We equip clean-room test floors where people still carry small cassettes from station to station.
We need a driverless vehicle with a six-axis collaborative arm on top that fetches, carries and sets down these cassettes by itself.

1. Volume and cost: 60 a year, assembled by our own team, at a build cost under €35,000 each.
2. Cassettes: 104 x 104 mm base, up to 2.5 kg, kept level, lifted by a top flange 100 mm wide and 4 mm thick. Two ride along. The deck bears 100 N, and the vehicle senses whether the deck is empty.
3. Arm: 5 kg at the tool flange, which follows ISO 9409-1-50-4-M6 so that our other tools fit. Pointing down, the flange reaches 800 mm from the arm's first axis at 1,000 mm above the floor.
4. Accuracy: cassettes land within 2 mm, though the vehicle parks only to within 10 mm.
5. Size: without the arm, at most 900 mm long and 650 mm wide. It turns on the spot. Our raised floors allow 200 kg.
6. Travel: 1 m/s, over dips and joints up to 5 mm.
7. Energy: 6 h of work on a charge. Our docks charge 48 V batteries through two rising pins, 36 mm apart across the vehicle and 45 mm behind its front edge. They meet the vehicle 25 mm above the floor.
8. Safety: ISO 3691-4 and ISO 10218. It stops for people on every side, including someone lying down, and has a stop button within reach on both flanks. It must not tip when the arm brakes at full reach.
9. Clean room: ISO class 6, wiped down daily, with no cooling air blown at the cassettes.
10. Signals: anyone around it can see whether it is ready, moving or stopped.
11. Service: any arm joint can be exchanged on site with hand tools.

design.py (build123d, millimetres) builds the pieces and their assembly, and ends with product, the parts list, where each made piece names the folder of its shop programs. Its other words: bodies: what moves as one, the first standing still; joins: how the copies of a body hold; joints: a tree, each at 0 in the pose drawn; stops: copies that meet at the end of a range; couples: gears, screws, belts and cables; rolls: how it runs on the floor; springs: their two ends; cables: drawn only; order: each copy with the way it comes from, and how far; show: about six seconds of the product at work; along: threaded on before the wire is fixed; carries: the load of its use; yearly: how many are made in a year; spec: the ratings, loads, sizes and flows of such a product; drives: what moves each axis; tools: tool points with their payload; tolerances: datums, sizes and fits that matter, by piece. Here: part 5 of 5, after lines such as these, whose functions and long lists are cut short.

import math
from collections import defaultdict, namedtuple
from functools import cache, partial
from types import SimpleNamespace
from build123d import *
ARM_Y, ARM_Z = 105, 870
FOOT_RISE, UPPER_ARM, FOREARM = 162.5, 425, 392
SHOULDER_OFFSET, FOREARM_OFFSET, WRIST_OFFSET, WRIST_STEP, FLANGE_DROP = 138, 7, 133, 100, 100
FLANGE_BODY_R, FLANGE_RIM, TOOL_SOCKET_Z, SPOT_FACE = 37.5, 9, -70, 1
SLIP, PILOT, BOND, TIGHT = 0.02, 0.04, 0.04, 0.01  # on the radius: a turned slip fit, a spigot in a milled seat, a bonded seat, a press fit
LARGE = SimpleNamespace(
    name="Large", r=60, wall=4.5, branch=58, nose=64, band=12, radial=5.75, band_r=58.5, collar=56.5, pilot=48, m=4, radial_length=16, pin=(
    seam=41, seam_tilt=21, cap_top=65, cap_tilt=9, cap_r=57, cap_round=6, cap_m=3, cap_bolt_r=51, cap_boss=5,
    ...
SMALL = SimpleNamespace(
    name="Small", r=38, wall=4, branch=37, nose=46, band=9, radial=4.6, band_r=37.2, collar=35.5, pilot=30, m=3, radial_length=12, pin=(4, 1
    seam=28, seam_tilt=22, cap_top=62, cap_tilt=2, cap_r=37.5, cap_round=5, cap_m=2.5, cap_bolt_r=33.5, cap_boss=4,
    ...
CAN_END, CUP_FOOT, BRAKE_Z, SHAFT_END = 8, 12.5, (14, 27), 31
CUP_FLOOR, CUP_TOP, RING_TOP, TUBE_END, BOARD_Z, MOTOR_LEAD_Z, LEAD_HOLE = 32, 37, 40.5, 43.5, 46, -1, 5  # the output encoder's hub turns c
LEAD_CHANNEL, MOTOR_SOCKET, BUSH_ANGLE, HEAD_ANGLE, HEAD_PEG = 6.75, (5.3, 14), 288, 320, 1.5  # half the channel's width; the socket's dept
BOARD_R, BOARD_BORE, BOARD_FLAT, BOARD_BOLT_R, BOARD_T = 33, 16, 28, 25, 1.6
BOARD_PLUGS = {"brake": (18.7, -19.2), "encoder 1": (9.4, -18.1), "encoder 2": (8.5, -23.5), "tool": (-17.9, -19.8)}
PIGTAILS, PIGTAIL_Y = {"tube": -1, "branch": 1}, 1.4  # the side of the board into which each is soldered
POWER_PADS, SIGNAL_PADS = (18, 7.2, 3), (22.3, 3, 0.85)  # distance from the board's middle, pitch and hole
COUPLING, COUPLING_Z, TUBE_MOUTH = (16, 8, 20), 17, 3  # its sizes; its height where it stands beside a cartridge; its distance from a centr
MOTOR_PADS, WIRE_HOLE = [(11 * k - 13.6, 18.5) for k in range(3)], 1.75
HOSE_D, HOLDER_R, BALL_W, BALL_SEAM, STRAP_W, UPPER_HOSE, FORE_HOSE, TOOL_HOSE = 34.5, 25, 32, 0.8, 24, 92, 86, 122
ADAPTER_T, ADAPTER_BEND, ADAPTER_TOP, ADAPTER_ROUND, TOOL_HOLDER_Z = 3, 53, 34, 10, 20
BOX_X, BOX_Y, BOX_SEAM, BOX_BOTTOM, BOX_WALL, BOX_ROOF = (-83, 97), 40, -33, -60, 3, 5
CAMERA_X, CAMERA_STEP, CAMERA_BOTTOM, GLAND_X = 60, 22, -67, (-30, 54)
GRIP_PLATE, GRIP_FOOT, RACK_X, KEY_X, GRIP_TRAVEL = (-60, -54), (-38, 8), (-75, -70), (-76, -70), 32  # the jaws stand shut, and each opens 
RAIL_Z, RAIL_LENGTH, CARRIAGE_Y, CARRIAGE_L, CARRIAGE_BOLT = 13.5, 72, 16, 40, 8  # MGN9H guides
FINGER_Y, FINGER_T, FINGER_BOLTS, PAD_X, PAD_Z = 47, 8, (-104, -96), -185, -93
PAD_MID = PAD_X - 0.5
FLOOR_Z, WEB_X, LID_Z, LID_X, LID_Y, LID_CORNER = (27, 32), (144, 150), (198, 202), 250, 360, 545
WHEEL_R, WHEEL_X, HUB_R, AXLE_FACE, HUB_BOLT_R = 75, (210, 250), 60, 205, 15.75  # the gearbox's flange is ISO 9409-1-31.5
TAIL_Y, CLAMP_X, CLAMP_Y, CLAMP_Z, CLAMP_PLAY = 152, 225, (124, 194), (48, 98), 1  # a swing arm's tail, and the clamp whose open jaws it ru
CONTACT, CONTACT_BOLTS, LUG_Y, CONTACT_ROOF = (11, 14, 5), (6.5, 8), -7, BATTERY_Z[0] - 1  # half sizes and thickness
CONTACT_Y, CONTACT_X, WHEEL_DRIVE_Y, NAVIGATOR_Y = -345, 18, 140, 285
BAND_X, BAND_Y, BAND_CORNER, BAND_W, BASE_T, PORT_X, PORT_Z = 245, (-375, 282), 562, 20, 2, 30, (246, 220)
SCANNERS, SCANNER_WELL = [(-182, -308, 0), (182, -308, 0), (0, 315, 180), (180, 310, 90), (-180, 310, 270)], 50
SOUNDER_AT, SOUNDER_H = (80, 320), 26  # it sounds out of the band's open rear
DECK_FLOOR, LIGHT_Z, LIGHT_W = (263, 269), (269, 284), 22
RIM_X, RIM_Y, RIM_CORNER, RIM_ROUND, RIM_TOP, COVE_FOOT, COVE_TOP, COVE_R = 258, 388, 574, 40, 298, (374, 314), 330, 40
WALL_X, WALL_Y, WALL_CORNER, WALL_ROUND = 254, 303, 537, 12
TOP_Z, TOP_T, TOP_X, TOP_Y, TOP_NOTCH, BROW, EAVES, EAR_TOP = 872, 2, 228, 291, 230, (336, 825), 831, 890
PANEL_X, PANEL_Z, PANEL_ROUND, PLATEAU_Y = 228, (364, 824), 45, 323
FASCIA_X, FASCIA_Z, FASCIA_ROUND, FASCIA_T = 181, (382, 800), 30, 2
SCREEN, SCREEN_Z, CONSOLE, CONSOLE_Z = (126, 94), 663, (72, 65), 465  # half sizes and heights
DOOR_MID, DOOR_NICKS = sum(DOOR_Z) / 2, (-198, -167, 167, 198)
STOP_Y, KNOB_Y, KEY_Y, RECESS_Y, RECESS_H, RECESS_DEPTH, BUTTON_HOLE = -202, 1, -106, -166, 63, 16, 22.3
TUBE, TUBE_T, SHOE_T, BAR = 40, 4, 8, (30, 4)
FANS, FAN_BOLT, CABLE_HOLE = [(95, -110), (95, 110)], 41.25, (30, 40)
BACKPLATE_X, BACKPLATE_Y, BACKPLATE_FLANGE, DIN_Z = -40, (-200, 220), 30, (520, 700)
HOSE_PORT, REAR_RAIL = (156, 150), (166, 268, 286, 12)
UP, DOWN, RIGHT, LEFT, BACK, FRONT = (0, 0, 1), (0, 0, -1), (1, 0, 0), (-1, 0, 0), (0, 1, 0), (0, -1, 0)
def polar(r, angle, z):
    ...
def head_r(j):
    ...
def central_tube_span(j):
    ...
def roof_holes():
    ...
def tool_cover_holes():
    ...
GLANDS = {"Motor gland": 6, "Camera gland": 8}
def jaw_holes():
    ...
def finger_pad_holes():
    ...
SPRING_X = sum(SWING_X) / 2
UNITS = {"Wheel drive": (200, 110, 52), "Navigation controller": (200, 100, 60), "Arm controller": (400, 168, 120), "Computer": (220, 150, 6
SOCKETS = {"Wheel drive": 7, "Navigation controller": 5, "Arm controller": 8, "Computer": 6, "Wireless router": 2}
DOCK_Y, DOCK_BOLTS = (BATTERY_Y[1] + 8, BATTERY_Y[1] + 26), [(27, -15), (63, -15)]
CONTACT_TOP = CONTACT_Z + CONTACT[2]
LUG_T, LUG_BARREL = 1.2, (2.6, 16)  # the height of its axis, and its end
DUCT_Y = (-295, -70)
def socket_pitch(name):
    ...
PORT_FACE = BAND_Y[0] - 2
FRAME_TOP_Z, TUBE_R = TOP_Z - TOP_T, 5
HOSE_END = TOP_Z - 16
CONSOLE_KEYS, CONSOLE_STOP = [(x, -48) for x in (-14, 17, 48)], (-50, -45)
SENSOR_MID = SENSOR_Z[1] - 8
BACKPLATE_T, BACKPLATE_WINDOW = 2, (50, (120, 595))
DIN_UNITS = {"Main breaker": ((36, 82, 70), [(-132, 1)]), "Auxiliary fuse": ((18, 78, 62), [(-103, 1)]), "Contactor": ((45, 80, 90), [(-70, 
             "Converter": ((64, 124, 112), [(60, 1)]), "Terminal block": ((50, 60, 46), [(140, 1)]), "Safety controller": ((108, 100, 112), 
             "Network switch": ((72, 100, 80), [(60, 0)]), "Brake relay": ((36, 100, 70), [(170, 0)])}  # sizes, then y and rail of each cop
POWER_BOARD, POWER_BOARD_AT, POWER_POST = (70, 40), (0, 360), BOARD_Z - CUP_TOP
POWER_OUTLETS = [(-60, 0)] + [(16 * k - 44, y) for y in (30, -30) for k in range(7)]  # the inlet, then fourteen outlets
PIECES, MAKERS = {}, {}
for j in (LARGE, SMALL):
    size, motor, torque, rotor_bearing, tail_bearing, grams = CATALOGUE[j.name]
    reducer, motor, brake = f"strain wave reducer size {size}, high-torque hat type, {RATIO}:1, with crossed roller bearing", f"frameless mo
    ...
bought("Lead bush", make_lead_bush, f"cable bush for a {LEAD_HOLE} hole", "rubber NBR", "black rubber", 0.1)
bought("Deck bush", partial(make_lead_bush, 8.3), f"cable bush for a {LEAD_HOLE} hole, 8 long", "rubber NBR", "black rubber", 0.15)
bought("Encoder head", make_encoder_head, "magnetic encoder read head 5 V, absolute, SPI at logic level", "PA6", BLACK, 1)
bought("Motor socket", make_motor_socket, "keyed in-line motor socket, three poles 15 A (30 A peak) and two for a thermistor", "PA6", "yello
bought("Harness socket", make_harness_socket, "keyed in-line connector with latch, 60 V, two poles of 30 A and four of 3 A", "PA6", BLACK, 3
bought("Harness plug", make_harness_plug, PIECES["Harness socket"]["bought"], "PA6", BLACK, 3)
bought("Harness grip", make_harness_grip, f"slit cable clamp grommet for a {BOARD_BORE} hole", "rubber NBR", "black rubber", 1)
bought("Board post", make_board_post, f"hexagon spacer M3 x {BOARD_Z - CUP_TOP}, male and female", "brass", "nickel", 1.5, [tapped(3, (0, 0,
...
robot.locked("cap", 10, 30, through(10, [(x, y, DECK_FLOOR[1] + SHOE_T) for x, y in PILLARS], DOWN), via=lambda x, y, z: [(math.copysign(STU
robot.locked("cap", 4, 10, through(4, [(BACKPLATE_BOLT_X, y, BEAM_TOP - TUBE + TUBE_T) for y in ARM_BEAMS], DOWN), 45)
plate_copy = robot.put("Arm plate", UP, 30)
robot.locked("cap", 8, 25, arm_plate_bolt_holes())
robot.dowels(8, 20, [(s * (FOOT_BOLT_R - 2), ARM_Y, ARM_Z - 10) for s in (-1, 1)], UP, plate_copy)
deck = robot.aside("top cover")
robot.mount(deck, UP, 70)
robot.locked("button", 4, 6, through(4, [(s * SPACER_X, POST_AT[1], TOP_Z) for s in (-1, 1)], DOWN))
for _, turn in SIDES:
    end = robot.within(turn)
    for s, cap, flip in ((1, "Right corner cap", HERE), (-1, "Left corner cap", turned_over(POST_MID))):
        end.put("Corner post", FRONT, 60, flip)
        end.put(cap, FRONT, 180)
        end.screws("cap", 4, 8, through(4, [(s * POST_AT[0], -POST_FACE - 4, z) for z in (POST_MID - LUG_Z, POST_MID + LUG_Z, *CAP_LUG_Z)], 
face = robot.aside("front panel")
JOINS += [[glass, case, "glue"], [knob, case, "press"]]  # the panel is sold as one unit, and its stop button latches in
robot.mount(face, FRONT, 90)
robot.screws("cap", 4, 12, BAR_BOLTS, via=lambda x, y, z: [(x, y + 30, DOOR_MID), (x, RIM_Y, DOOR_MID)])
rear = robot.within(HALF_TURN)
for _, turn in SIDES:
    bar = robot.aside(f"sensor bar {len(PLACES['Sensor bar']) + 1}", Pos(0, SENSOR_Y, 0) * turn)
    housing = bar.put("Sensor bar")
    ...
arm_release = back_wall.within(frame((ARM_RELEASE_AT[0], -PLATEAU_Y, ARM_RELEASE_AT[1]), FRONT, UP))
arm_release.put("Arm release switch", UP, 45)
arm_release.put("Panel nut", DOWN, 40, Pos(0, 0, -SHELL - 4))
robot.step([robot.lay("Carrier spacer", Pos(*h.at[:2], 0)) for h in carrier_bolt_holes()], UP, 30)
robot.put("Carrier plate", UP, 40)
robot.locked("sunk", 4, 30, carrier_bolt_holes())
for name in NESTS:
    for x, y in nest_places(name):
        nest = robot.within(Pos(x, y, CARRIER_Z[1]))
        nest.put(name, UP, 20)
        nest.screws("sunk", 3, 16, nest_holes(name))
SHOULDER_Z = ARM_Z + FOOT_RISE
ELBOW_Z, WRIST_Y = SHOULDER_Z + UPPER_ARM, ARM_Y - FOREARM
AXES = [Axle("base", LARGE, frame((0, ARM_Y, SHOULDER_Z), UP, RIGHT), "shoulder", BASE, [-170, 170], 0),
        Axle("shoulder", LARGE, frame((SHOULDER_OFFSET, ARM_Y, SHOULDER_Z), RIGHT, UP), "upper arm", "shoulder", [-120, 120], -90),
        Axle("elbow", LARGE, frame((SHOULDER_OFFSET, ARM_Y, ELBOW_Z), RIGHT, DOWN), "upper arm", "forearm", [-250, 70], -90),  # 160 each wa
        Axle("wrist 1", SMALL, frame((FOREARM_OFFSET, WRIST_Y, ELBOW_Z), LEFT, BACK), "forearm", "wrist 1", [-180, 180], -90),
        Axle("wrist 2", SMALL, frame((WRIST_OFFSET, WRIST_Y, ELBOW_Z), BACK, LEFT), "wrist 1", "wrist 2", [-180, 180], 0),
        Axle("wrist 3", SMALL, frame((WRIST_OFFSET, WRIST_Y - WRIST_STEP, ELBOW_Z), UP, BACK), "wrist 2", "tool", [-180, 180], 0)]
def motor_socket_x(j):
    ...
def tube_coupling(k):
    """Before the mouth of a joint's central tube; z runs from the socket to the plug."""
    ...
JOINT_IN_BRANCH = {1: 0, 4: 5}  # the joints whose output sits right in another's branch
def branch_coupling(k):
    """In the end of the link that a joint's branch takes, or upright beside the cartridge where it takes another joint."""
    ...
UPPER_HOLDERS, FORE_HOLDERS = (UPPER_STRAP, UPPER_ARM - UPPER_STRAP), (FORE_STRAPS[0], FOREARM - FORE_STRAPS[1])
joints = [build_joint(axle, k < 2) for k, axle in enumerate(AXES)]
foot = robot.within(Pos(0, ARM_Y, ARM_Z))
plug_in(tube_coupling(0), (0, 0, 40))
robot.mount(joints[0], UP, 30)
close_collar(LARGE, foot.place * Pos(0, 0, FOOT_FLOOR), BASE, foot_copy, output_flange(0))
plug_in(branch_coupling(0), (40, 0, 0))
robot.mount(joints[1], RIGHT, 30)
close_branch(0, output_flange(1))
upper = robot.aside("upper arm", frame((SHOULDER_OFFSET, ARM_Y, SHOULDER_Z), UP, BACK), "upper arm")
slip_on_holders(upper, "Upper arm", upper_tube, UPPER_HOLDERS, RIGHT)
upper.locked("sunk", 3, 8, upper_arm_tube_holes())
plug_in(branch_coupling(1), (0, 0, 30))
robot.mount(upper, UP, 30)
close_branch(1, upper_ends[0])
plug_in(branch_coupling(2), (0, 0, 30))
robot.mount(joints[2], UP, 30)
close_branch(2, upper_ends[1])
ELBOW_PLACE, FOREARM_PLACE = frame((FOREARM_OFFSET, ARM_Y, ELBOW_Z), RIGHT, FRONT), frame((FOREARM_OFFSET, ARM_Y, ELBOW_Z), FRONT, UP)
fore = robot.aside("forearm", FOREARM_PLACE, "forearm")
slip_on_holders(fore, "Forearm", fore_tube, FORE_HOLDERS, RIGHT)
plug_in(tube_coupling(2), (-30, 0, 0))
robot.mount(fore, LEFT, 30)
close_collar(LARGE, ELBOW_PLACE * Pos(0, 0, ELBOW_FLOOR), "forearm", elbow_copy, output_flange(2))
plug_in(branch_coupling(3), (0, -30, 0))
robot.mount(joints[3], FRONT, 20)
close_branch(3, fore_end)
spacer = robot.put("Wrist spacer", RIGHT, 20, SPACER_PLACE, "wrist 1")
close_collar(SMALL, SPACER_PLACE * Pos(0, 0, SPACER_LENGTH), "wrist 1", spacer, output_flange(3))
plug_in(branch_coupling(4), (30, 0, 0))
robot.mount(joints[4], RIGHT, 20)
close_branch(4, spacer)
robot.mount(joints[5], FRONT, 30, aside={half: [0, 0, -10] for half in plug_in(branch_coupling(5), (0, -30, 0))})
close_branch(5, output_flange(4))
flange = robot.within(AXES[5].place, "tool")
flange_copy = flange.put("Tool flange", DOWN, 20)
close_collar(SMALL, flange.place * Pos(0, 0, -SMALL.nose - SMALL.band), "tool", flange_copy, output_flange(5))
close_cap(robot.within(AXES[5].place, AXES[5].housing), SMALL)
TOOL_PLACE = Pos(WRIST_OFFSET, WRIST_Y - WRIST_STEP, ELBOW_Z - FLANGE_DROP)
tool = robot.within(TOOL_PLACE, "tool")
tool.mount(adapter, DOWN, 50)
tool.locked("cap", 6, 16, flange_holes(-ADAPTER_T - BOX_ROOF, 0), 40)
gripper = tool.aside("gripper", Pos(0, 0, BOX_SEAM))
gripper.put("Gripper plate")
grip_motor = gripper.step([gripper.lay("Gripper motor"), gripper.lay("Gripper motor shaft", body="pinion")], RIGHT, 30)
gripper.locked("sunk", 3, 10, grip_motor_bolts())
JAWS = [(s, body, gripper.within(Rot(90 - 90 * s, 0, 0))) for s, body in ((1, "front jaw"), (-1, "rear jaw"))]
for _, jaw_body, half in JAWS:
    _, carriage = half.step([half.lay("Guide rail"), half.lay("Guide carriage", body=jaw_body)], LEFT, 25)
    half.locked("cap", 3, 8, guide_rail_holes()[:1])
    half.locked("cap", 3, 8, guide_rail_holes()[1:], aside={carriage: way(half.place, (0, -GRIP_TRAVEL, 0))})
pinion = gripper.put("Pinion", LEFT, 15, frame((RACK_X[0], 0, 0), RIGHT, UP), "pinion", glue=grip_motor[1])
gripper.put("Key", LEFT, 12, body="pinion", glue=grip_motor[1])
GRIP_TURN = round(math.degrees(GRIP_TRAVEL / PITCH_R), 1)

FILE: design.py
hinge("grip", "tool", "pinion", spot(gripper.place, (RACK_X[0], 0, 0)), RIGHT, range=[0, GRIP_TURN])
DRIVES.append({"joint": "grip", "by": grip_motor, "rated": 0.8, "peak": 0.9, "speed": 240, "brake": True})
for s, jaw_body, half in JAWS:
    jaw, finger = half.within(body=jaw_body), gripper.within(Pos(0, -s * FINGER_Y, 0), jaw_body)
    rack = jaw.put("Jaw", LEFT, 20)
    jaw.locked("sunk", 3, 8, jaw_holes()[0])
    finger.put("Finger", LEFT, 30)
    jaw.locked("sunk", 3, 12, jaw_holes()[1])
    pad = finger.within(Pos(PAD_MID, 0, PAD_Z - BOX_SEAM) * (HERE if s > 0 else HALF_TURN))
    pad.put("Pad facing", BACK, 10, glue=pad.put("Finger pad", DOWN, 10))
    pad.locked("sunk", 3, 10, finger_pad_holes())
    JOINTS.append({"name": jaw_body, "type": "slide", "on": "tool", "moves": jaw_body, "at": spot(half.place, (RACK_X[1], CARRIAGE_Y, RAIL_Z)), "axis": [0, -s, 0], "range": [0, GRIP_TRAVEL]})
    COUPLES.append({"follows": jaw_body, "drive": "grip", "ratio": round(GRIP_TRAVEL / GRIP_TURN, 5), "between": [rack, pinion]})
tool.mount(gripper, DOWN, 60)
tool.locked("sunk", 3, 10, roof_holes()[0])
tool.put("Camera", DOWN, 40, Pos(CAMERA_X, 0, -ADAPTER_T - BOX_ROOF))
tool.locked("sunk", 3, 10, roof_holes()[1])
tool.step([tool.lay(name, frame((x, -BOX_Y, BOX_SEAM), FRONT)) for name, x in zip(GLANDS, GLAND_X)], DOWN, 20)
tool.put("Tool cover", DOWN, 50)
tool.screws("cap", 3, 30, tool_cover_holes(), 50)


# ---------------------------------------------------------------- Cables
# 48 V motor rail: battery (40 Ah, 40 A) - dock - main breaker (40 A) - two contactors in series - fused distribution block - wheel drive (30 A fuse) and arm controller (20 A fuse). Nothing else feeds a bridge.
# 48 V logic rail of the joints (0.5 A): breaker - auxiliary fuse (2 A) - arm controller, which switches it on. The joints so keep their encoders and the bus in every stop.
# 48 V brake rail of the joints (1.2 A): auxiliary fuse - brake relay, worked by the safety controller - arm controller. A brake opens only if this relay and its own board's switch are both on.
# 24 V rail: breaker - fuse (10 A) - converter (10 A, switched on by the main switch) - power board (9 A at most), with a fused outlet each for computer, router, navigation controller,
#   safety controller, input and output module, network switch, screen, operator panel, fans, light band, camera, and the logic of arm controller and wheel drive, which so stay awake in a stop.
#   A second lead takes both channels of each encoder to the safety controller, which watches speed and standstill and picks the scanners' fields by them.
# Suspension clamps: navigation controller. They shut at each station before the arm may leave the deck's outline, and open before the wheels may turn; they draw current only while they move.
# Joint motors, 48 V brakes and both 5 V encoders: the driver board under the joint's cap (11 A lasting, 21 A peak in a phase).
#   The motor rail (3 x 0.75 mm2 each way), logic rail, brake rail and field bus run from board to board, with a coupling at each end of every joint; the arm controller holds the joints' sum to 20 A.
#   The last board's jumper ends the bus, and its fused 12 V outlet (0.5 A) feeds the tool socket.
# Gripper motor: 24 V from a safe output of the safety controller, and commands, position and grip by RS-485 from the arm controller, both through the hose and on in one four-core lead.
#   Without the 24 V the worm keeps the grip. Camera: 24 V and network through the hose.
# Scanners: supply and two channels each on the safety controller, and their scans by network to the navigation controller. A person in a field makes a protective stop,
#   which lasts until the vehicle stands and all fields have been clear for 2 s.
# Stop buttons: two channels each on the safety controller. Their stop needs a reset by hand.
# In both stops the safety controller lets the drives brake for 0.6 s, then takes the wheels' torque off, drops both contactors and the brake relay, and cuts the gripper. Every brake closes, whatever a joint's controller does.
# Wheel release: the switch in the left pocket. While it is held it feeds the two wheel brakes alone, so that the vehicle can be pushed, and its second contact keeps the contactors off. The arm stays braked.
# Arm release: the key switch on the rear panel, two channels on the safety controller. While it is held the brake relay is on and the contactors stay off, so no joint can be driven.
#   Only the joint chosen on the operator panel opens, with its winding shorted, which lets it sink at 10 degrees a second at most.
# Signals: the light band has its common plus from the power board; its three colours and the sounder hang on the input and output module. Cyan: ready. Flashing amber: from 2 s before a start and while it drives, with the sounder, and while the arm moves. Red: stopped or faulted.
# Network: computer, navigation controller, scanners, safety controller, input and output module, operator panel, tool and service port, each on the switch.
# Light barriers: input and output module. Charging contacts and socket: the battery's charging poles, which stay dead until it senses a charger.
CABLES = []


def cable(d, *runs, finish="black rubber"):
    """runs: a body, a frame and points in it; a point with six numbers has its own direction."""
    marks = [(body, Vector(spot(place, p[:3])), Vector(way(place, p[3:])) if p[3:] else None) for body, place, *points in runs for p in points]
    through = []
    for k, (body, at, heading) in enumerate(marks):
        heading = heading or sum(((b[1] - a[1]).normalized() for a, b in zip(marks[max(k - 1, 0):k + 1], marks[max(k, 1):k + 2])), Vector())
        through.append([body, [round(v, 2) for v in at], [round(v, 3) for v in heading.normalized()]])
    CABLES.append({"d": d, "finish": finish, "through": through})


def reverse(points):
    return [(*p[:3], *(-v for v in p[3:])) for p in points[::-1]]


def wire(d, *points, finish="black rubber"):
    """From terminal to terminal; the direction of each points away from its unit."""
    cable(d, (BASE, HERE, *points[:-1], *reverse(points[-1:])), finish=finish)


def pair(apart, *points):
    """Plus and return, side by side."""
    for s, finish in ((1, "red plastic"), (-1, "blue plastic")):
        wire(1.4, *((*(v + s * step for v, step in zip(p, apart)), *p[3:]) for p in points), finish=finish)


def socket(name, k, rise=0):
    """The k-th socket at the end of a cased unit."""
    (w, _, d), place = UNITS[name], PLACES[name][0]
    return (*spot(place, (w / 2 - 5, socket_pitch(name) * (k - (SOCKETS[name] - 1) / 2), d / 2 + rise)), *way(place, RIGHT))


def terminal(name, side, k=0, copy=0):
    """The k-th terminal in the upper (1) or lower (-1) row of a unit on the rail."""
    (w, h, d), place = DIN_UNITS[name][0], PLACES[name][copy]
    return (*spot(place, (9 * (k - (int(w / 9) - 2) / 2), side * (h / 2 - 7), 0.75 * d - 4)), *RIGHT)


def outlet(k):
    return (*spot(power.place, (*POWER_OUTLETS[k], POWER_POST + BOARD_T)), *RIGHT)


def lane_in_grommet(k):
    """Nine lanes lie round the rim, and four more in the middle."""
    return (polar(14, 40 * k, 0) if k < 9 else polar(4, 90 * k, 0))[:2]


def floor_hole(k, heading=UP):
    x, y = lane_in_grommet(k)
    return [(CABLE_HOLE[0] + x, CABLE_HOLE[1] + y, DECK_FLOOR[0] + 3 + dz * heading[2], *heading) for dz in (-14, 14)]


def panel_hole(k, heading=LEFT):
    y, z = lane_in_grommet(k)
    return [(BACKPLATE_X + 1 + dx * heading[0], BACKPLATE_WINDOW[1][0] + y, BACKPLATE_WINDOW[1][1] + z, *heading) for dx in (-13, 13)]


def into_vehicle(k, name, number):
    """Down through the cabinet floor to a unit's socket."""
    end = socket(name, number)
    return [*floor_hole(k, DOWN), (75, 60 + 4 * k, 185), (end[0] + 36, end[1], 105, *DOWN), end]


def into_controller(k, number):
    """Through the electrical panel, and round the arm controller's end to its socket."""
    end = socket("Arm controller", number)
    return [*panel_hole(k), (-95 + 3.5 * k, 190, 560), (end[0] + 16 - 6 * number, end[1] + 40, end[2] + 45, *DOWN), end]


# In the vehicle and the cabinet
POWER, CONTROL, NETWORK, SAFETY = "red plastic", "blue plastic", "green plastic", "yellow plastic"
BATTERY_PLUG = [(x, DOCK_Y[1], 148, *BACK) for x in (24, 34, 44, 62)]
wire(11, BATTERY_PLUG[3], (54, 27, 175), *floor_hole(0), (120, 0, 420), (125, -110, 610), terminal("Main breaker", -1), finish=POWER)
for s, plug in zip((-1, 1), BATTERY_PLUG[1:]):
    wire(4, (s * CONTACT_X, CONTACT_Y + LUG_Y + LUG_BARREL[1], CONTACT_TOP + LUG_BARREL[0], *BACK), (s * CONTACT_X, CONTACT_Y + 19, CONTACT_TOP + 4.6, *BACK), *((s * 3.5, y, FLOOR_Z[1] + 4, *BACK) for y in (DUCT_Y[0], DUCT_Y[1] + 8)),
         (s * 4, -40, 70, *UP), (s * 4, -34, 114), (plug[0] - 18, 2, 130 + 3 * s), plug, finish=POWER)
wire(6, (*spot(inlet.place, (0, 0, -17)), 1, 1, 0), (-178, -340, 100), (-147, -322, 140, *RIGHT), (-130, -280, 145, *BACK), (-130, -70, 150, *BACK), (-70, -14, 152), (2, 2, 152), BATTERY_PLUG[0], finish=POWER)
for start, end in ((terminal("Main breaker", 1), terminal("Contactor", 1)), (terminal("Contactor", -1), terminal("Contactor", -1, 3, 1)), (terminal("Contactor", 1, 3, 1), terminal("Terminal block", 1)), (terminal("Main breaker", 1, 2), terminal("Converter fuse", 1)), (terminal("Converter fuse", -1), terminal("Converter", -1, 2))):
    span = end[1] - start[1]
    wire(6, start, *((85 + span / 6, start[1] + span * f, end[2], *BACK) for f in (0.25, 0.8) if span > 120), *[(end[0] + 20 + span / 4, start[1] + span / 2, end[2], *BACK)] * (span <= 120), end, finish=POWER)
wire(8, terminal("Terminal block", -1), (30, 125, 635), *into_controller(0, 1), finish=POWER)
wire(9, terminal("Terminal block", -1, 3), (70, 140, 600), (60, 70, 380), *into_vehicle(2, "Wheel drive", 2), finish=POWER)
for s, body in ((1, "right swing arm"), (-1, "left swing arm")):
    end = socket("Wheel drive", s < 0)
    cable(6, (body, HERE, (s * 70, 30, 92, *BACK)), (BASE, HERE, (s * 45 + 50, 62, 100), (122, end[1] - 15, 88), *reverse([end])))
wire(3, socket("Navigation controller", 0), (125, 215, 62, *FRONT), socket("Wheel drive", 6), finish=NETWORK)
wire(5, terminal("Converter", -1), (110, 10, 560), (70, -30, 360), outlet(0), finish=POWER)
wire(4, outlet(1), (20, -10, 330), *into_vehicle(4, "Navigation controller", 1), finish=CONTROL)
for k, name in enumerate(("Computer", "Wireless router"), 2):
    end = socket(name, 0)
    wire(4, outlet(k), (25, 60 + 10 * k, 430), (20, 125, 550), *panel_hole(k), (end[0], end[1] + 26, 640), end, finish=CONTROL)
for k, name in enumerate(("Safety controller", "IO module", "Network switch"), 4):
    end = terminal(name, -1)
    wire(4, outlet(k), (end[0] + 25, end[1], 440, *UP), end, finish=CONTROL)
BEZEL_BACK = 38 - PLATEAU_Y - FASCIA_T
wire(4, outlet(7), (100, -120, 400), (110, -215, 580), (60, BEZEL_BACK, SCREEN_Z, *BACK), finish=CONTROL)
wire(4, outlet(8), (70, -110, 380), (50, -215, 440), (30, BEZEL_BACK, CONSOLE_Z, *BACK), finish=CONTROL)
for k, (x, y) in enumerate(FANS, 9):
    pair((0, 0, 4), outlet(k), (x - 20, y / 10, 320), (x, y - math.copysign(46, y), DECK_FLOOR[1] + 12, 0, -y, 0))
wire(4, outlet(11), (120, 15, 310), (RIM_X - LIGHT_W - 2, 10, sum(LIGHT_Z) / 2, *LEFT), finish=POWER)
wire(4, terminal("IO module", -1, 2), (110, -10, 390), (170, 0, 295), (RIM_X - LIGHT_W - 2, 0, sum(LIGHT_Z) / 2, *LEFT), finish=CONTROL)
pair((0, 0, 2), terminal("IO module", -1, 3), (100, 60, 400), (82, 230, 310), (SOUNDER_AT[0], SOUNDER_AT[1] - 10.5, DECK_FLOOR[0] + SOUNDER_H - 5, *FRONT))
wire(4, outlet(13), (30, 110, 420), (20, 135, 545), *into_controller(8, 4), finish=CONTROL)
wire(4, outlet(14), (5, 48, 315), *into_vehicle(5, "Wheel drive", 3), finish=CONTROL)
safe = {side: [terminal("Safety controller", side, k) for k in range(11)] for side in (1, -1)}
ports = {side: [terminal("Network switch", side, k) for k in range(7)] for side in (1, -1)}
GRIPPER_BUS = (socket("Arm controller", 7), *reverse(into_controller(11, 7)[:-1]), (100, 135, 640))

for k, (start, finish) in enumerate((((outlet(12), (140, 110, 450)), CONTROL), (GRIPPER_BUS, NETWORK), ((ports[1][0], (120, 110, 620)), NETWORK), ((safe[1][5], (130, 20, 620)), SAFETY))):
    x, y, _ = polar(7, 90 * k, 0)
    wire(4, *start, (HOSE_PORT[0] + x, HOSE_PORT[1] + y, 780, *UP), (HOSE_PORT[0] + x, HOSE_PORT[1] + y, HOSE_END, *DOWN), finish=finish)
wire(4, ports[1][6], (35, 105, 590), *panel_hole(4), (-75, 70, 640), socket("Computer", 3), finish=NETWORK)
wire(4, ports[1][1], (95, -10, 580), safe[1][10], finish=NETWORK)
wire(4, ports[1][2], (125, -20, 560), (115, -200, 490), (10, BEZEL_BACK, CONSOLE_Z, *BACK), finish=NETWORK)
wire(4, ports[-1][1], (50, 23, 465, *FRONT), terminal("IO module", -1, 5), finish=NETWORK)
wire(4, ports[-1][3], (55, 60, 400), *into_vehicle(3, "Navigation controller", 2), finish=NETWORK)
wire(4, socket("Computer", 5), (-90, 80, 775), (-80, 212, 745), socket("Wireless router", 1), finish=NETWORK)
wire(4, socket("Computer", 1), (-110, 90, 600), (-120, 235, 480), socket("Arm controller", 2), finish=NETWORK)
wire(5, socket("Computer", 2), (-125, 50, 690), (-130, -150, 670), (-60, BEZEL_BACK, SCREEN_Z, *BACK))
wire(4, (0, PORT_FACE + 30, PORT_Z[0], *BACK), (10, -60, 232), *floor_hole(6), (70, 40, 400), ports[-1][2], finish=NETWORK)
wire(4, (0, PORT_FACE + 30, PORT_Z[1], *BACK), (25, -60, 218), *floor_hole(7), (45, 115, 430), (25, 112, 560), *panel_hole(5), (-85, 80, 650), socket("Computer", 4))
wire(4, (WALL_X - 42, STOP_Y, DOOR_MID, *LEFT), (130, -160, 575), safe[1][0], finish=SAFETY)
wire(4, (42 - WALL_X, STOP_Y, DOOR_MID, *RIGHT), (-100, -222, 580), (40, -220, 590), (90, -150, 590), safe[1][1], finish=SAFETY)
wire(4, (CONSOLE_STOP[0], BEZEL_BACK, CONSOLE_Z + CONSOLE_STOP[1] + 20, *BACK), (30, -222, 450), (90, -160, 465), safe[-1][1], finish=SAFETY)
SCANNER_LEADS = [(RIGHT, [(-70, -262, 320), (70, -215, 350)]), (LEFT, [(115, -275, 320)]), (FRONT, [(50, 225, 335)]), (LEFT, [(110, 265, 320)]), (RIGHT, [(-70, 265, 330), (45, 235, 365)])]  # where each pair leaves, and its way
for (x, y, _), (out, points), channels, port in zip(SCANNERS, SCANNER_LEADS, safe[-1][2:], ports[-1][4:] + ports[1][3:]):
    for z, end, finish in ((0, channels, SAFETY), (8, port, NETWORK)):
        wire(4, (x + 30 * out[0], y + 30 * out[1], DECK_FLOOR[1] + 15 + z, *out), *((a, b, c + z) for a, b, c in points), (125, end[1], end[2] - 50), end, finish=finish)
for k, (s, body) in enumerate(((1, "right swing arm"), (-1, "left swing arm"))):
    cable(3, (body, HERE, (s * 22, 0, WHEEL_R + 27, *UP)), (BASE, HERE, (15 + 7 * s, 25, 190), *floor_hole(9 + k), (75, -30 + 6 * k, 410), *reverse([safe[-1][8 + k]])), finish=SAFETY)
    end, over_the_drive = socket("Navigation controller", 3 + k), [(0, 230, 135, *RIGHT)] * (s < 0)
    wire(4, (s * SPRING_X, CLAMP_Y[1] - 19, CLAMP_Z[1], *UP), (s * WEB_X[0], 195, 135, -s, 0, 0), *over_the_drive, (122, end[1] - 10, 95, *DOWN), end, finish=CONTROL)
for copy in (0, 1):
    wire(3, safe[1][2 + copy], (85, -80 + 20 * copy, 620, *UP), terminal("Contactor", -1, 2 - copy, copy), finish=SAFETY)
wire(3, safe[1][4], (90, 20, 600), *into_controller(1, 3), finish=SAFETY)
wire(3, safe[-1][7], (80, -20, 400), *into_vehicle(8, "Wheel drive", 4), finish=SAFETY)
pair((0, 0, 3), (WALL_X - RECESS_DEPTH - 36, KEY_Y, DOOR_MID, *LEFT), (125, 0, 625), terminal("Converter", -1, 4))
release = [(RECESS_DEPTH + 36 - WALL_X, KEY_Y + y, DOOR_MID, *RIGHT) for y in (-5, 0, 5)]
wire(3, release[0], (-120, 70, 585), *panel_hole(6, RIGHT), (80, 95, 620), terminal("Converter", -1, 3), finish=POWER)
wire(3, release[1], (-130, 75, 595), *panel_hole(10, RIGHT), (70, 60, 605), safe[1][6], finish=SAFETY)
wire(3, release[2], (-120, 80, 575), *panel_hole(7, RIGHT), (35, 125, 520), (50, 70, 380), *into_vehicle(1, "Wheel drive", 5), finish=SAFETY)
wire(3, (*spot(arm_release.place, (0, 0, -36)), *FRONT), (105, 150, 590), (105, -30, 590), safe[1][7], finish=SAFETY)
wire(3, terminal("Main breaker", 1, 1), (30, -118, 738, *BACK), terminal("Auxiliary fuse", 1), finish=POWER)
wire(3, terminal("Auxiliary fuse", -1), (100, -70, 640), (110, 100, 605), terminal("Brake relay", 1, 0), finish=POWER)
wire(3, terminal("Auxiliary fuse", -1), (95, -60, 630), (60, 90, 610), *into_controller(12, 6), finish=POWER)
wire(3, terminal("Brake relay", 1, 2), (35, 150, 590, *FRONT), *into_controller(9, 5), finish=POWER)
wire(3, safe[-1][10], (100, 50, 470, *BACK), terminal("Brake relay", -1, 1), finish=SAFETY)
for k, (x, y) in enumerate(SENSOR_LEADS):
    round_the_panel = [(-120, -215 - 6 * k, 610), (40, -215 - 6 * k, 605)] if x < 0 else []
    wire(3, (x, y, SENSOR_MID - 3, *DOWN), (x, y, FRAME_TOP_Z - TUBE - 5, *DOWN), (0.8 * x, y, 790), *round_the_panel, (100, -70, 595), terminal("IO module", 1, k), finish=CONTROL)

# The hose, from the deck to the tool. Its bow behind the elbow is the slack that the folded arm takes up
UPPER_HOSE_Y, FORE_HOSE_Z, TOOL_HOSE_Y = ARM_Y + UPPER_HOSE, ELBOW_Z + FORE_HOSE, WRIST_Y - WRIST_STEP - TOOL_HOSE
HOSE_BALLS = {"upper arm": frame((72, 200, 1539), LEFT, BACK) * Rot(35, 0, 0), "wrist 2": frame((131, -487, 1550), DOWN, RIGHT) * Rot(-52, 0, 0)}  # screwed tight on the hose, they ride with it and not with these links
THROUGH_BALL = [(0, 0, s * BALL_W / 2, *UP) for s in (-1, 1)]
cable(HOSE_D,
      (BASE, HERE, (*HOSE_PORT, HOSE_END, *UP), (*HOSE_PORT, TOP_Z + 6, *UP), (160, 210, 935, *BACK), (160, 290, 932), (152, 375, 890), (112, 400, 872), (70, 368, 888), (52, 315, 928)),
      ("upper arm", HERE, (74, 252, 995), (124, 206, 1075), *((SHOULDER_OFFSET, UPPER_HOSE_Y, SHOULDER_Z + z + dz, *UP) for z in UPPER_HOLDERS for dz in (-16, 16)), (134, 190, 1420, -0.3, -0.2, 1)),
      ("upper arm", HOSE_BALLS["upper arm"], *THROUGH_BALL),
      ("forearm", HERE, (-20, 170, 1561, -0.7, -1, -0.1), *((FOREARM_OFFSET, ARM_Y - y + dy, FORE_HOSE_Z, *FRONT) for y in FORE_HOLDERS for dy in (16, -16)), (30, -300, 1552)),
      ("wrist 2", HERE, (92, -410, 1562)),
      ("wrist 2", HOSE_BALLS["wrist 2"], *THROUGH_BALL),
      ("tool", HERE, (WRIST_OFFSET, TOOL_HOSE_Y, ELBOW_Z, *DOWN), *((WRIST_OFFSET, TOOL_HOSE_Y, ELBOW_Z - FLANGE_DROP + TOOL_HOLDER_Z + dz, *DOWN) for dz in (16, 0))))
for body, place in HOSE_BALLS.items():
    robot.put("Hose ball", UP, 80, place, body)
for x, end in zip(GLAND_X, ((GLAND_X[0], -16), (GLAND_X[1], -21))):
    side = math.copysign(7, x)
    cable(5, ("tool", TOOL_PLACE, (side, -TOOL_HOSE, TOOL_HOLDER_Z, *DOWN), (0.45 * x, 10 - TOOL_HOSE, BOX_SEAM + 6), (x, -BOX_Y - 32, BOX_SEAM, *BACK), (*end, BOX_SEAM, *BACK)))

# Through the joints. Plus and return are three loose cores of 0.75 mm2 each; the third strand is the twisted bus pair, the logic core and the brake core, 0.25 mm2 each.
BOARD_TOP = BOARD_Z + BOARD_T
PLUG_Z, ARCH_Z, STRAND_PITCH = BOARD_TOP + 4, BOARD_TOP + 9, 3.4
CORES = {-1: (3.2, POWER), 0: (3, NETWORK), 1: (3.2, CONTROL)}  # their places side by side
SOCKET_END, PLUG_END = -1, 1


def bundled(c, z, *heading):
    return (*polar(2, 180 - 120 * c, z), *heading)


def soldered(name, c):
    return (PIGTAILS[name] * (POWER_PADS if c else SIGNAL_PADS)[0], PIGTAIL_Y + c * POWER_PADS[1] / 2, BOARD_TOP)


def leaving(coupling, end, c):
    return (*coupling, (STRAND_PITCH * c, 0, end * COUPLING[2] / 2, 0, 0, end))


def entering(coupling, end, c):
    body, place, point = leaving(coupling, end, c)
    return (body, place, *reverse([point]))


def up_the_tube(axle, c):
    """From a joint's output through its central tube and the grip."""
    return [(axle.output, axle.place, bundled(c, central_tube_span(axle.size)[0] - TUBE_MOUTH, *UP)), (axle.housing, axle.place, bundled(c, BOARD_TOP - 0.5, *UP))]


def tube_pigtail(k, c):
    """From its plug through the central tube, and over into the board."""
    axle, (x, y, z) = AXES[k], soldered("tube", c)
    start = [leaving(branch_coupling(JOINT_IN_BRANCH[k]), PLUG_END, c)] if k in JOINT_IN_BRANCH else []
    return [*start, *up_the_tube(axle, c), (axle.housing, axle.place, (x / 2, y - c, ARCH_Z, *LEFT), (x, y, z, *DOWN))]


def branch_pigtail(k, c):
    """From the board, past its flat and down beside the cartridge, to its socket in the branch."""
    axle, j, (u, v, z) = AXES[k], AXES[k].size, soldered("branch", c)
    x, y = (j.can_r + j.r - j.wall) / 2, STRAND_PITCH * c - 1.5
    points = [(u, v, z, *UP), ((u + x) / 2, (v + y) / 2, ARCH_Z - 1), (x, y, BOARD_Z - (x - BOARD_FLAT) / 5, *DOWN), (x, y, CUP_TOP - 2, *DOWN)]
    points += [(x, y, COUPLING_Z - 3, *DOWN)] * (k not in JOINT_IN_BRANCH.values())
    return [(axle.housing, axle.place, *points), entering(branch_coupling(k), SOCKET_END, c)]


for c, (d, finish) in CORES.items():
    lane = STRAND_PITCH * c
    for k in range(len(AXES)):
        cable(d, *branch_pigtail(k, c), finish=finish)
    for k in range(len(AXES) - 1):
        cable(d, *tube_pigtail(k, c), finish=finish)
    cable(d, (BASE, HERE, socket("Arm controller", 0, lane), (-100 + lane, 236, 490, *UP), (-105 + lane, 200, 600), (-110, ARM_Y + lane, 740, *UP), (-60, ARM_Y + lane, 826, *RIGHT), (0, ARM_Y + lane, ARM_Z, *UP)), entering(tube_coupling(0), SOCKET_END, c), finish=finish)
    cable(d, leaving(branch_coupling(1), PLUG_END, c), ("upper arm", upper.place, (0, lane, UPPER_ARM / 2, *UP)), entering(branch_coupling(2), PLUG_END, c), finish=finish)
    cable(d, leaving(tube_coupling(2), SOCKET_END, c), ("forearm", ELBOW_PLACE, (35, 0, lane, *RIGHT)), entering(branch_coupling(3), PLUG_END, c), finish=finish)
last = AXES[5]
cable(2.4, ("tool", last.place, (SPOT_FACE + 10 - FLANGE_BODY_R, 0, TOOL_SOCKET_Z, *RIGHT), (-12, 0, TOOL_SOCKET_Z, *RIGHT)), *up_the_tube(last, 0),
      (last.housing, last.place, (-4, -9, ARCH_Z), (-11, -17.5, ARCH_Z), (*BOARD_PLUGS["tool"], PLUG_Z, *DOWN)), finish=CONTROL)

# In each joint: three phase leads (1 mm2 or 0.5 mm2 in PTFE, with the thermistor's beside them) from the stator to the motor socket, and from its plug to the board
for axle in AXES:
    j = axle.size
    x, inside = motor_socket_x(j), lambda *points: (axle.housing, axle.place, *points)
    for y, pad in zip((-4, 0, 4), MOTOR_PADS):
        lane, rise = 7 + y / 2, PLUG_Z + 5.5
        cable(j.phase, inside((j.stator_r, y / 2, MOTOR_LEAD_Z, 1, 0, 1), (x, y, CAN_END, *UP), (x, y, CUP_TOP - MOTOR_SOCKET[1], *UP)), finish=POWER)
        cable(j.phase, inside((x, y, CUP_TOP - 6, *UP), (x, y, CUP_TOP, *UP), (max(x, BOARD_FLAT + 2), lane, BOARD_Z, *UP), (BOARD_FLAT - 6, lane + 5, rise, -1, 0.6, 0), (pad[0] + 5, pad[1] - 1 + y / 2, rise, *LEFT), (*pad, BOARD_TOP, *DOWN)), finish=POWER)
    # The brake's and the motor encoder's leads leave by the bush; with the output encoder's they go round the board's edge to their plugs
    bush, side = Vector(polar(head_r(j), BUSH_ANGLE, 0)), Rot(0, 0, HEAD_ANGLE) * Pos(head_r(j), -5, 0)
    through_bush = lambda dx: [(bush.X + dx, bush.Y, z, *UP) for z in (CUP_FLOOR - 0.5, CUP_TOP + 0.5)]
    starts = {"brake": [(bush.X - 0.7, bush.Y, BRAKE_Z[1], *UP), *through_bush(-0.7)], "encoder 1": [(*spot(side, (0, 0, CUP_FLOOR - 3)), *way(side, FRONT)), *through_bush(0.7)], "encoder 2": [(*spot(side, (0, 0, CUP_TOP + 3)), *way(side, FRONT))]}
    for a, (plug, start) in zip((283, 285.5, 288), starts.items()):
        cable(1.2, inside(*start, polar(BOARD_R - 4, a, BOARD_Z - 3), (*polar(BOARD_R + 1.2, a, BOARD_Z + 0.8), *UP), polar(BOARD_R - 4, a, PLUG_Z + 3), (*BOARD_PLUGS[plug], PLUG_Z, *DOWN)), finish=SAFETY)


def placed(name):
    piece = MAKERS[name]()
    return [place * piece for place in PLACES[name]]


if __name__ == "__main__":
    assembly = Compound(children=[
        *placed("Large housing"),  # Large housing
        *placed("Large cap"),  # Large cap
        *placed("Large motor can"),  # Large motor can
        *placed("Large rotor shaft"),  # Large rotor shaft
        *placed("Large bearing plate"),  # Large bearing plate
        *placed("Large rear cup"),  # Large rear cup
        *placed("Large output flange"),  # Large output flange
        *placed("Large central tube"),  # Large central tube
        *placed("Large seal band"),  # Large seal band
        *placed("Large circular spline"),  # Large circular spline
        *placed("Large crossed roller ring"),  # Large crossed roller ring
        *placed("Large flexspline"),  # Large flexspline
        *placed("Large wave generator"),  # Large wave generator
        *placed("Large stator"),  # Large stator
        *placed("Large rotor"),  # Large rotor
        *placed("Large brake"),  # Large brake
        *placed("Large brake disc"),  # Large brake disc
        *placed("Large shaft seal"),  # Large shaft seal
        *placed("Large bearing inner ring"),  # Large bearing inner ring
        *placed("Large bearing outer ring"),  # Large bearing outer ring
        *placed("Large tail bearing inner ring"),  # Large tail bearing inner ring
        *placed("Large tail bearing outer ring"),  # Large tail bearing outer ring
        *placed("Large inner seal"),  # Large inner seal
        *placed("Large wave spring"),  # Large wave spring
        *placed("Large collar dowel"),  # Large collar dowel
        *placed("Large motor encoder ring"),  # Large motor encoder ring
        *placed("Large output encoder ring"),  # Large output encoder ring
        *placed("Small housing"),  # Small housing
        *placed("Small cap"),  # Small cap
        *placed("Small motor can"),  # Small motor can
        *placed("Small rotor shaft"),  # Small rotor shaft
        *placed("Small bearing plate"),  # Small bearing plate
        *placed("Small rear cup"),  # Small rear cup
        *placed("Small output flange"),  # Small output flange
        *placed("Small central tube"),  # Small central tube
        *placed("Small seal band"),  # Small seal band
        *placed("Small circular spline"),  # Small circular spline
        *placed("Small crossed roller ring"),  # Small crossed roller ring
        *placed("Small flexspline"),  # Small flexspline
        *placed("Small wave generator"),  # Small wave generator
        *placed("Small stator"),  # Small stator
        *placed("Small rotor"),  # Small rotor
        *placed("Small brake"),  # Small brake
        *placed("Small brake disc"),  # Small brake disc
        *placed("Small shaft seal"),  # Small shaft seal
        *placed("Small bearing inner ring"),  # Small bearing inner ring
        *placed("Small bearing outer ring"),  # Small bearing outer ring
        *placed("Small tail bearing inner ring"),  # Small tail bearing inner ring
        *placed("Small tail bearing outer ring"),  # Small tail bearing outer ring
        *placed("Small inner seal"),  # Small inner seal
        *placed("Small wave spring"),  # Small wave spring
        *placed("Small collar dowel"),  # Small collar dowel
        *placed("Small motor encoder ring"),  # Small motor encoder ring
        *placed("Small output encoder ring"),  # Small output encoder ring
        *placed("Lead bush"),  # Lead bush
        *placed("Deck bush"),  # Deck bush

        *placed("Encoder head"),  # Encoder head
        *placed("Motor socket"),  # Motor socket
        *placed("Harness socket"),  # Harness socket
        *placed("Harness plug"),  # Harness plug
        *placed("Harness grip"),  # Harness grip
        *placed("Board post"),  # Board post
        *placed("Thermal pad"),  # Thermal pad
        *placed("Driver board"),  # Driver board
        *placed("Arm foot"),  # Arm foot
        *placed("Upper arm end"),  # Upper arm end
        *placed("Upper arm tube"),  # Upper arm tube
        *placed("Forearm tube"),  # Forearm tube
        *placed("Forearm end"),  # Forearm end
        *placed("Wrist spacer"),  # Wrist spacer
        *placed("Tool flange"),  # Tool flange
        *placed("Tool box"),  # Tool box
        *placed("Tool cover"),  # Tool cover
        *placed("Finger"),  # Finger
        *placed("Elbow"),  # Elbow
        *placed("Tool adapter"),  # Tool adapter
        *placed("Tool hose holder"),  # Tool hose holder
        *placed("Gripper plate"),  # Gripper plate
        *placed("Pinion"),  # Pinion
        *placed("Jaw"),  # Jaw
        *placed("Tool socket"),  # Tool socket
        *placed("Upper arm strap"),  # Upper arm strap
        *placed("Upper arm hose holder"),  # Upper arm hose holder
        *placed("Forearm strap"),  # Forearm strap
        *placed("Forearm hose holder"),  # Forearm hose holder
        *placed("Hose ball"),  # Hose ball
        *placed("Hose ring"),  # Hose ring
        *placed("Motor gland"),  # Motor gland
        *placed("Camera gland"),  # Camera gland
        *placed("Camera"),  # Camera
        *placed("Gripper motor"),  # Gripper motor
        *placed("Key"),  # Key
        *placed("Gripper motor shaft"),  # Gripper motor shaft
        *placed("Guide rail"),  # Guide rail
        *placed("Guide carriage"),  # Guide carriage
        *placed("Finger pad"),  # Finger pad
        *placed("Pad facing"),  # Pad facing
        *placed("Chassis floor"),  # Chassis floor
        *placed("Chassis web"),  # Chassis web
        *placed("Chassis lid"),  # Chassis lid
        *placed("End plate"),  # End plate
        *placed("Side frame"),  # Side frame
        *placed("Castor plate"),  # Castor plate
        *placed("Outrigger"),  # Outrigger
        *placed("Pillar"),  # Pillar
        *placed("Beam boss"),  # Beam boss
        *placed("Frame shoe"),  # Frame shoe
        *placed("Frame end bar"),  # Frame end bar
        *placed("Frame side bar"),  # Frame side bar
        *placed("Frame post"),  # Frame post
        *placed("Right frame tube"),  # Right frame tube
        *placed("Left frame tube"),  # Left frame tube
        *placed("Frame cross tube"),  # Frame cross tube
        *placed("Arm beam"),  # Arm beam
        *placed("Pivot stub"),  # Pivot stub
        *placed("Pivot washer"),  # Pivot washer
        *placed("Wheel spring"),  # Wheel spring
        *placed("Swing arm"),  # Swing arm
        *placed("Wheel hub"),  # Wheel hub
        *placed("Spring seat"),  # Spring seat
        *placed("Arm plate"),  # Arm plate
        *placed("Carrier spacer"),  # Carrier spacer
        *placed("Pivot bush"),  # Pivot bush
        *placed("Wheel motor"),  # Wheel motor
        *placed("Wheel motor flange"),  # Wheel motor flange
        *placed("Tyre"),  # Tyre
        *placed("Suspension clamp"),  # Suspension clamp
        *placed("Castor top"),  # Castor top
        *placed("Castor fork"),  # Castor fork
        *placed("Castor wheel"),  # Castor wheel
        *placed("Battery"),  # Battery
        *placed("Battery dock"),  # Battery dock
        *placed("Battery runner"),  # Battery runner
        *placed("Battery guide"),  # Battery guide
        *placed("Contact block"),  # Contact block
        *placed("Charging contact"),  # Charging contact
        *placed("Cable lug"),  # Cable lug
        *placed("Cable duct"),  # Cable duct
        *placed("Antistatic strap"),  # Antistatic strap
        *placed("Wheel drive"),  # Wheel drive
        *placed("Navigation controller"),  # Navigation controller
        *placed("Arm controller"),  # Arm controller
        *placed("Computer"),  # Computer
        *placed("Wireless router"),  # Wireless router
        *placed("Laser scanner"),  # Laser scanner
        *placed("Front skirt"),  # Front skirt
        *placed("Rear skirt"),  # Rear skirt
        *placed("Side panel"),  # Side panel
        *placed("Flare"),  # Flare
        *placed("Front panel"),  # Front panel
        *placed("Rear panel"),  # Rear panel
        *placed("Sill"),  # Sill
        *placed("Corner pocket"),  # Corner pocket
        *placed("Corner post"),  # Corner post
        *placed("Right corner cap"),  # Right corner cap
        *placed("Left corner cap"),  # Left corner cap
        *placed("Door pocket"),  # Door pocket
        *placed("Hatch"),  # Hatch
        *placed("Skirt rail"),  # Skirt rail
        *placed("Top cover"),  # Top cover
        *placed("Switch panel"),  # Switch panel
        *placed("Door"),  # Door
        *placed("Charging socket"),  # Charging socket
        *placed("Panel nut"),  # Panel nut
        *placed("Band base"),  # Band base
        *placed("Band rib"),  # Band rib
        *placed("Band spacer"),  # Band spacer
        *placed("Service port"),  # Service port
        *placed("Network socket"),  # Network socket
        *placed("USB socket"),  # USB socket
        *placed("Cabinet floor"),  # Cabinet floor
        *placed("Light band"),  # Light band
        *placed("LED strip"),  # LED strip
        *placed("Sounder"),  # Sounder
        *placed("Flare rib"),  # Flare rib
        *placed("Rear rail"),  # Rear rail
        *placed("Hose port"),  # Hose port
        *placed("Fascia"),  # Fascia
        *placed("Electrical panel"),  # Electrical panel
        *placed("Carrier plate"),  # Carrier plate
        *placed("Sensor bar"),  # Sensor bar
        *placed("Power board"),  # Power board
        *placed("Locating block"),  # Locating block
        *placed("Stop bar"),  # Stop bar
        *placed("Corner wedge"),  # Corner wedge
        *placed("Screen"),  # Screen
        *placed("Screen glass"),  # Screen glass
        *placed("Operator panel"),  # Operator panel
        *placed("Operator panel glass"),  # Operator panel glass
        *placed("Operator stop button"),  # Operator stop button
        *placed("Stop switch"),  # Stop switch
        *placed("Stop button"),  # Stop button
        *placed("Main switch"),  # Main switch
        *placed("Brake release switch"),  # Brake release switch
        *placed("Arm release switch"),  # Arm release switch
        *placed("Latch body"),  # Latch body
        *placed("Latch knob"),  # Latch knob
        *placed("Latch cam"),  # Latch cam
        *placed("Hinge leaf"),  # Hinge leaf
        *placed("Hinge neck"),  # Hinge neck
        *placed("Light barrier"),  # Light barrier
        *placed("DIN rail"),  # DIN rail
        *placed("Main breaker"),  # Main breaker
        *placed("Contactor"),  # Contactor
        *placed("Converter"),  # Converter
        *placed("Converter fuse"),  # Converter fuse
        *placed("Terminal block"),  # Terminal block
        *placed("Auxiliary fuse"),  # Auxiliary fuse
        *placed("Brake relay"),  # Brake relay
        *placed("Safety controller"),  # Safety controller
        *placed("IO module"),  # IO module
        *placed("Network switch"),  # Network switch
        *placed("Fan"),  # Fan
        *placed("Fan guard"),  # Fan guard
        *placed("Floor grommet"),  # Floor grommet
        *placed("Panel grommet"),  # Panel grommet
        *placed("Standoff"),  # Standoff
        *placed("Short standoff"),  # Short standoff
        *placed("Cap screw M4x8, thread lock"),  # Cap screw M4x8, thread lock
        *placed("Cap screw M6x16, thread lock"),  # Cap screw M6x16, thread lock
        *placed("Dowel 10x50"),  # Dowel 10x50
        *placed("Cap screw M10x12, thread lock"),  # Cap screw M10x12, thread lock
        *placed("Cap screw M4x16, thread lock"),  # Cap screw M4x16, thread lock
        *placed("Cap screw M8x16, thread lock"),  # Cap screw M8x16, thread lock
        *placed("Cap screw M6x70, thread lock"),  # Cap screw M6x70, thread lock
        *placed("Cap screw M5x20, thread lock"),  # Cap screw M5x20, thread lock
        *placed("Cap screw M4x10, thread lock"),  # Cap screw M4x10, thread lock
        *placed("Cap screw M6x10, thread lock"),  # Cap screw M6x10, thread lock
        *placed("Button screw M4x6, thread lock"),  # Button screw M4x6, thread lock
        *placed("Countersunk screw M3x12"),  # Countersunk screw M3x12
        *placed("Cap screw M4x8"),  # Cap screw M4x8
        *placed("Cap screw M4x6, thread lock"),  # Cap screw M4x6, thread lock
        *placed("Countersunk screw M5x16"),  # Countersunk screw M5x16
        *placed("Cap screw M5x25"),  # Cap screw M5x25
        *placed("Cap screw M5x20"),  # Cap screw M5x20
        *placed("Button screw M4x8"),  # Button screw M4x8
        *placed("Countersunk screw M4x8, zinc plated"),  # Countersunk screw M4x8, zinc plated
        *placed("Button screw M4x8, zinc plated"),  # Button screw M4x8, zinc plated
        *placed("Button screw M4x10"),  # Button screw M4x10
        *placed("Cap screw M2.5x8"),  # Cap screw M2.5x8
        *placed("Cap screw M4x35"),  # Cap screw M4x35
        *placed("Cap screw M4x10"),  # Cap screw M4x10
        *placed("Countersunk screw M4x30"),  # Countersunk screw M4x30
        *placed("Countersunk screw M4x50"),  # Countersunk screw M4x50
        *placed("Clinch nut M4"),  # Clinch nut M4
        *placed("Clinch nut M3"),  # Clinch nut M3
        *placed("Cap screw M3x6"),  # Cap screw M3x6
        *placed("Cap screw M4x12"),  # Cap screw M4x12
        *placed("Door stud"),  # Door stud
        *placed("Nut M4"),  # Nut M4
        *placed("Cap screw M5x10, thread lock"),  # Cap screw M5x10, thread lock
        *placed("Cap screw M10x30, thread lock"),  # Cap screw M10x30, thread lock
        *placed("Cap screw M8x25, thread lock"),  # Cap screw M8x25, thread lock
        *placed("Dowel 8x20"),  # Dowel 8x20
        *placed("Fascia stud"),  # Fascia stud
        *placed("Cap screw M5x16, thread lock"),  # Cap screw M5x16, thread lock
        *placed("Countersunk screw M4x30, thread lock"),  # Countersunk screw M4x30, thread lock
        *placed("Countersunk screw M3x16"),  # Countersunk screw M3x16
        *placed("Dowel 3x8"),  # Dowel 3x8
        *placed("Cap screw M3x16, thread lock"),  # Cap screw M3x16, thread lock
        *placed("Cap screw M3x35, thread lock"),  # Cap screw M3x35, thread lock
        *placed("Cap screw M4x35, thread lock"),  # Cap screw M4x35, thread lock
        *placed("Cap screw M1.6x6, thread lock"),  # Cap screw M1.6x6, thread lock
        *placed("Cap screw M3x12, zinc plated"),  # Cap screw M3x12, zinc plated
        *placed("Cap screw M2.5x16, thread lock"),  # Cap screw M2.5x16, thread lock
        *placed("Cap screw M3x25, thread lock"),  # Cap screw M3x25, thread lock
        *placed("Cap screw M3x12, thread lock"),  # Cap screw M3x12, thread lock
        *placed("Cap screw M2.5x10, zinc plated"),  # Cap screw M2.5x10, zinc plated
        *placed("Countersunk screw M4x16, thread lock"),  # Countersunk screw M4x16, thread lock
        *placed("Countersunk screw M3x8, thread lock"),  # Countersunk screw M3x8, thread lock
        *placed("Countersunk screw M3x12, thread lock"),  # Countersunk screw M3x12, thread lock
        *placed("Dowel 6x14"),  # Dowel 6x14
        *placed("Cap screw M4x10, zinc plated"),  # Cap screw M4x10, zinc plated
        *placed("Countersunk screw M3x10, thread lock"),  # Countersunk screw M3x10, thread lock
        *placed("Cap screw M3x8, thread lock"),  # Cap screw M3x8, thread lock
        *placed("Cap screw M3x30"),  # Cap screw M3x30
    ])

product = {
    "name": "Mobile manipulator with a six-axis 5 kg arm",
    "yearly": 60,
    "pieces": PIECES,
    "bodies": BODIES,
    "joins": JOINS,
    "joints": JOINTS,
    "couples": COUPLES,
    "drives": DRIVES,
    "stops": STOPS,
    "springs": SPRINGS,
    "cables": CABLES,
    "rolls": {"along": list(FRONT), "wheels": ROLLING},
    "tools": [{"on": flange_copy, "at": spot(TOOL_PLACE, (0, 0, 0)), "payload_kg": 5}],  # at the flange; with the gripper on it, 3 kg at the pads
    "order": ORDER,
    "show": [{"move": {"roll": 300}, "seconds": 1.2},
             {"move": {"base": 20, "shoulder": -12, "elbow": 45, "wrist 1": 33, "wrist 3": -60, "grip": GRIP_TURN}, "seconds": 1.5},
             {"move": {"grip": 0}, "seconds": 1.1},
             {"move": {"base": 110, "shoulder": 25, "elbow": -30, "wrist 1": -5, "wrist 2": 30, "wrist 3": 45}, "seconds": 1.6},
             {"move": {"grip": GRIP_TURN}, "seconds": 1.1},
             {"move": {"base": 0, "shoulder": 0, "elbow": 0, "wrist 1": 0, "wrist 2": 0, "wrist 3": 0, "grip": 0}, "seconds": 1.3}],
    "carries": [{"on": ["Carrier plate-1"], "newtons": 100}],
    "tolerances": {f"{j.name} rear cup": {"features": [{"at": [j.tail[0] - TIGHT / 2, 0, CUP_TOP - 1.5], "size": [-0.008, 0.008]}]} for j in (LARGE, SMALL)},
    # 600 W while it drives and the arm moves. Over a shift the mean is 270 W (24 V rail 135, brakes on holding voltage 30, joints 60, wheels 45): 6 h from 85% of the battery's 1920 Wh
    "spec": {"grams": 180000, "volts": 48, "watts": 600, "run_hours": 6},
}
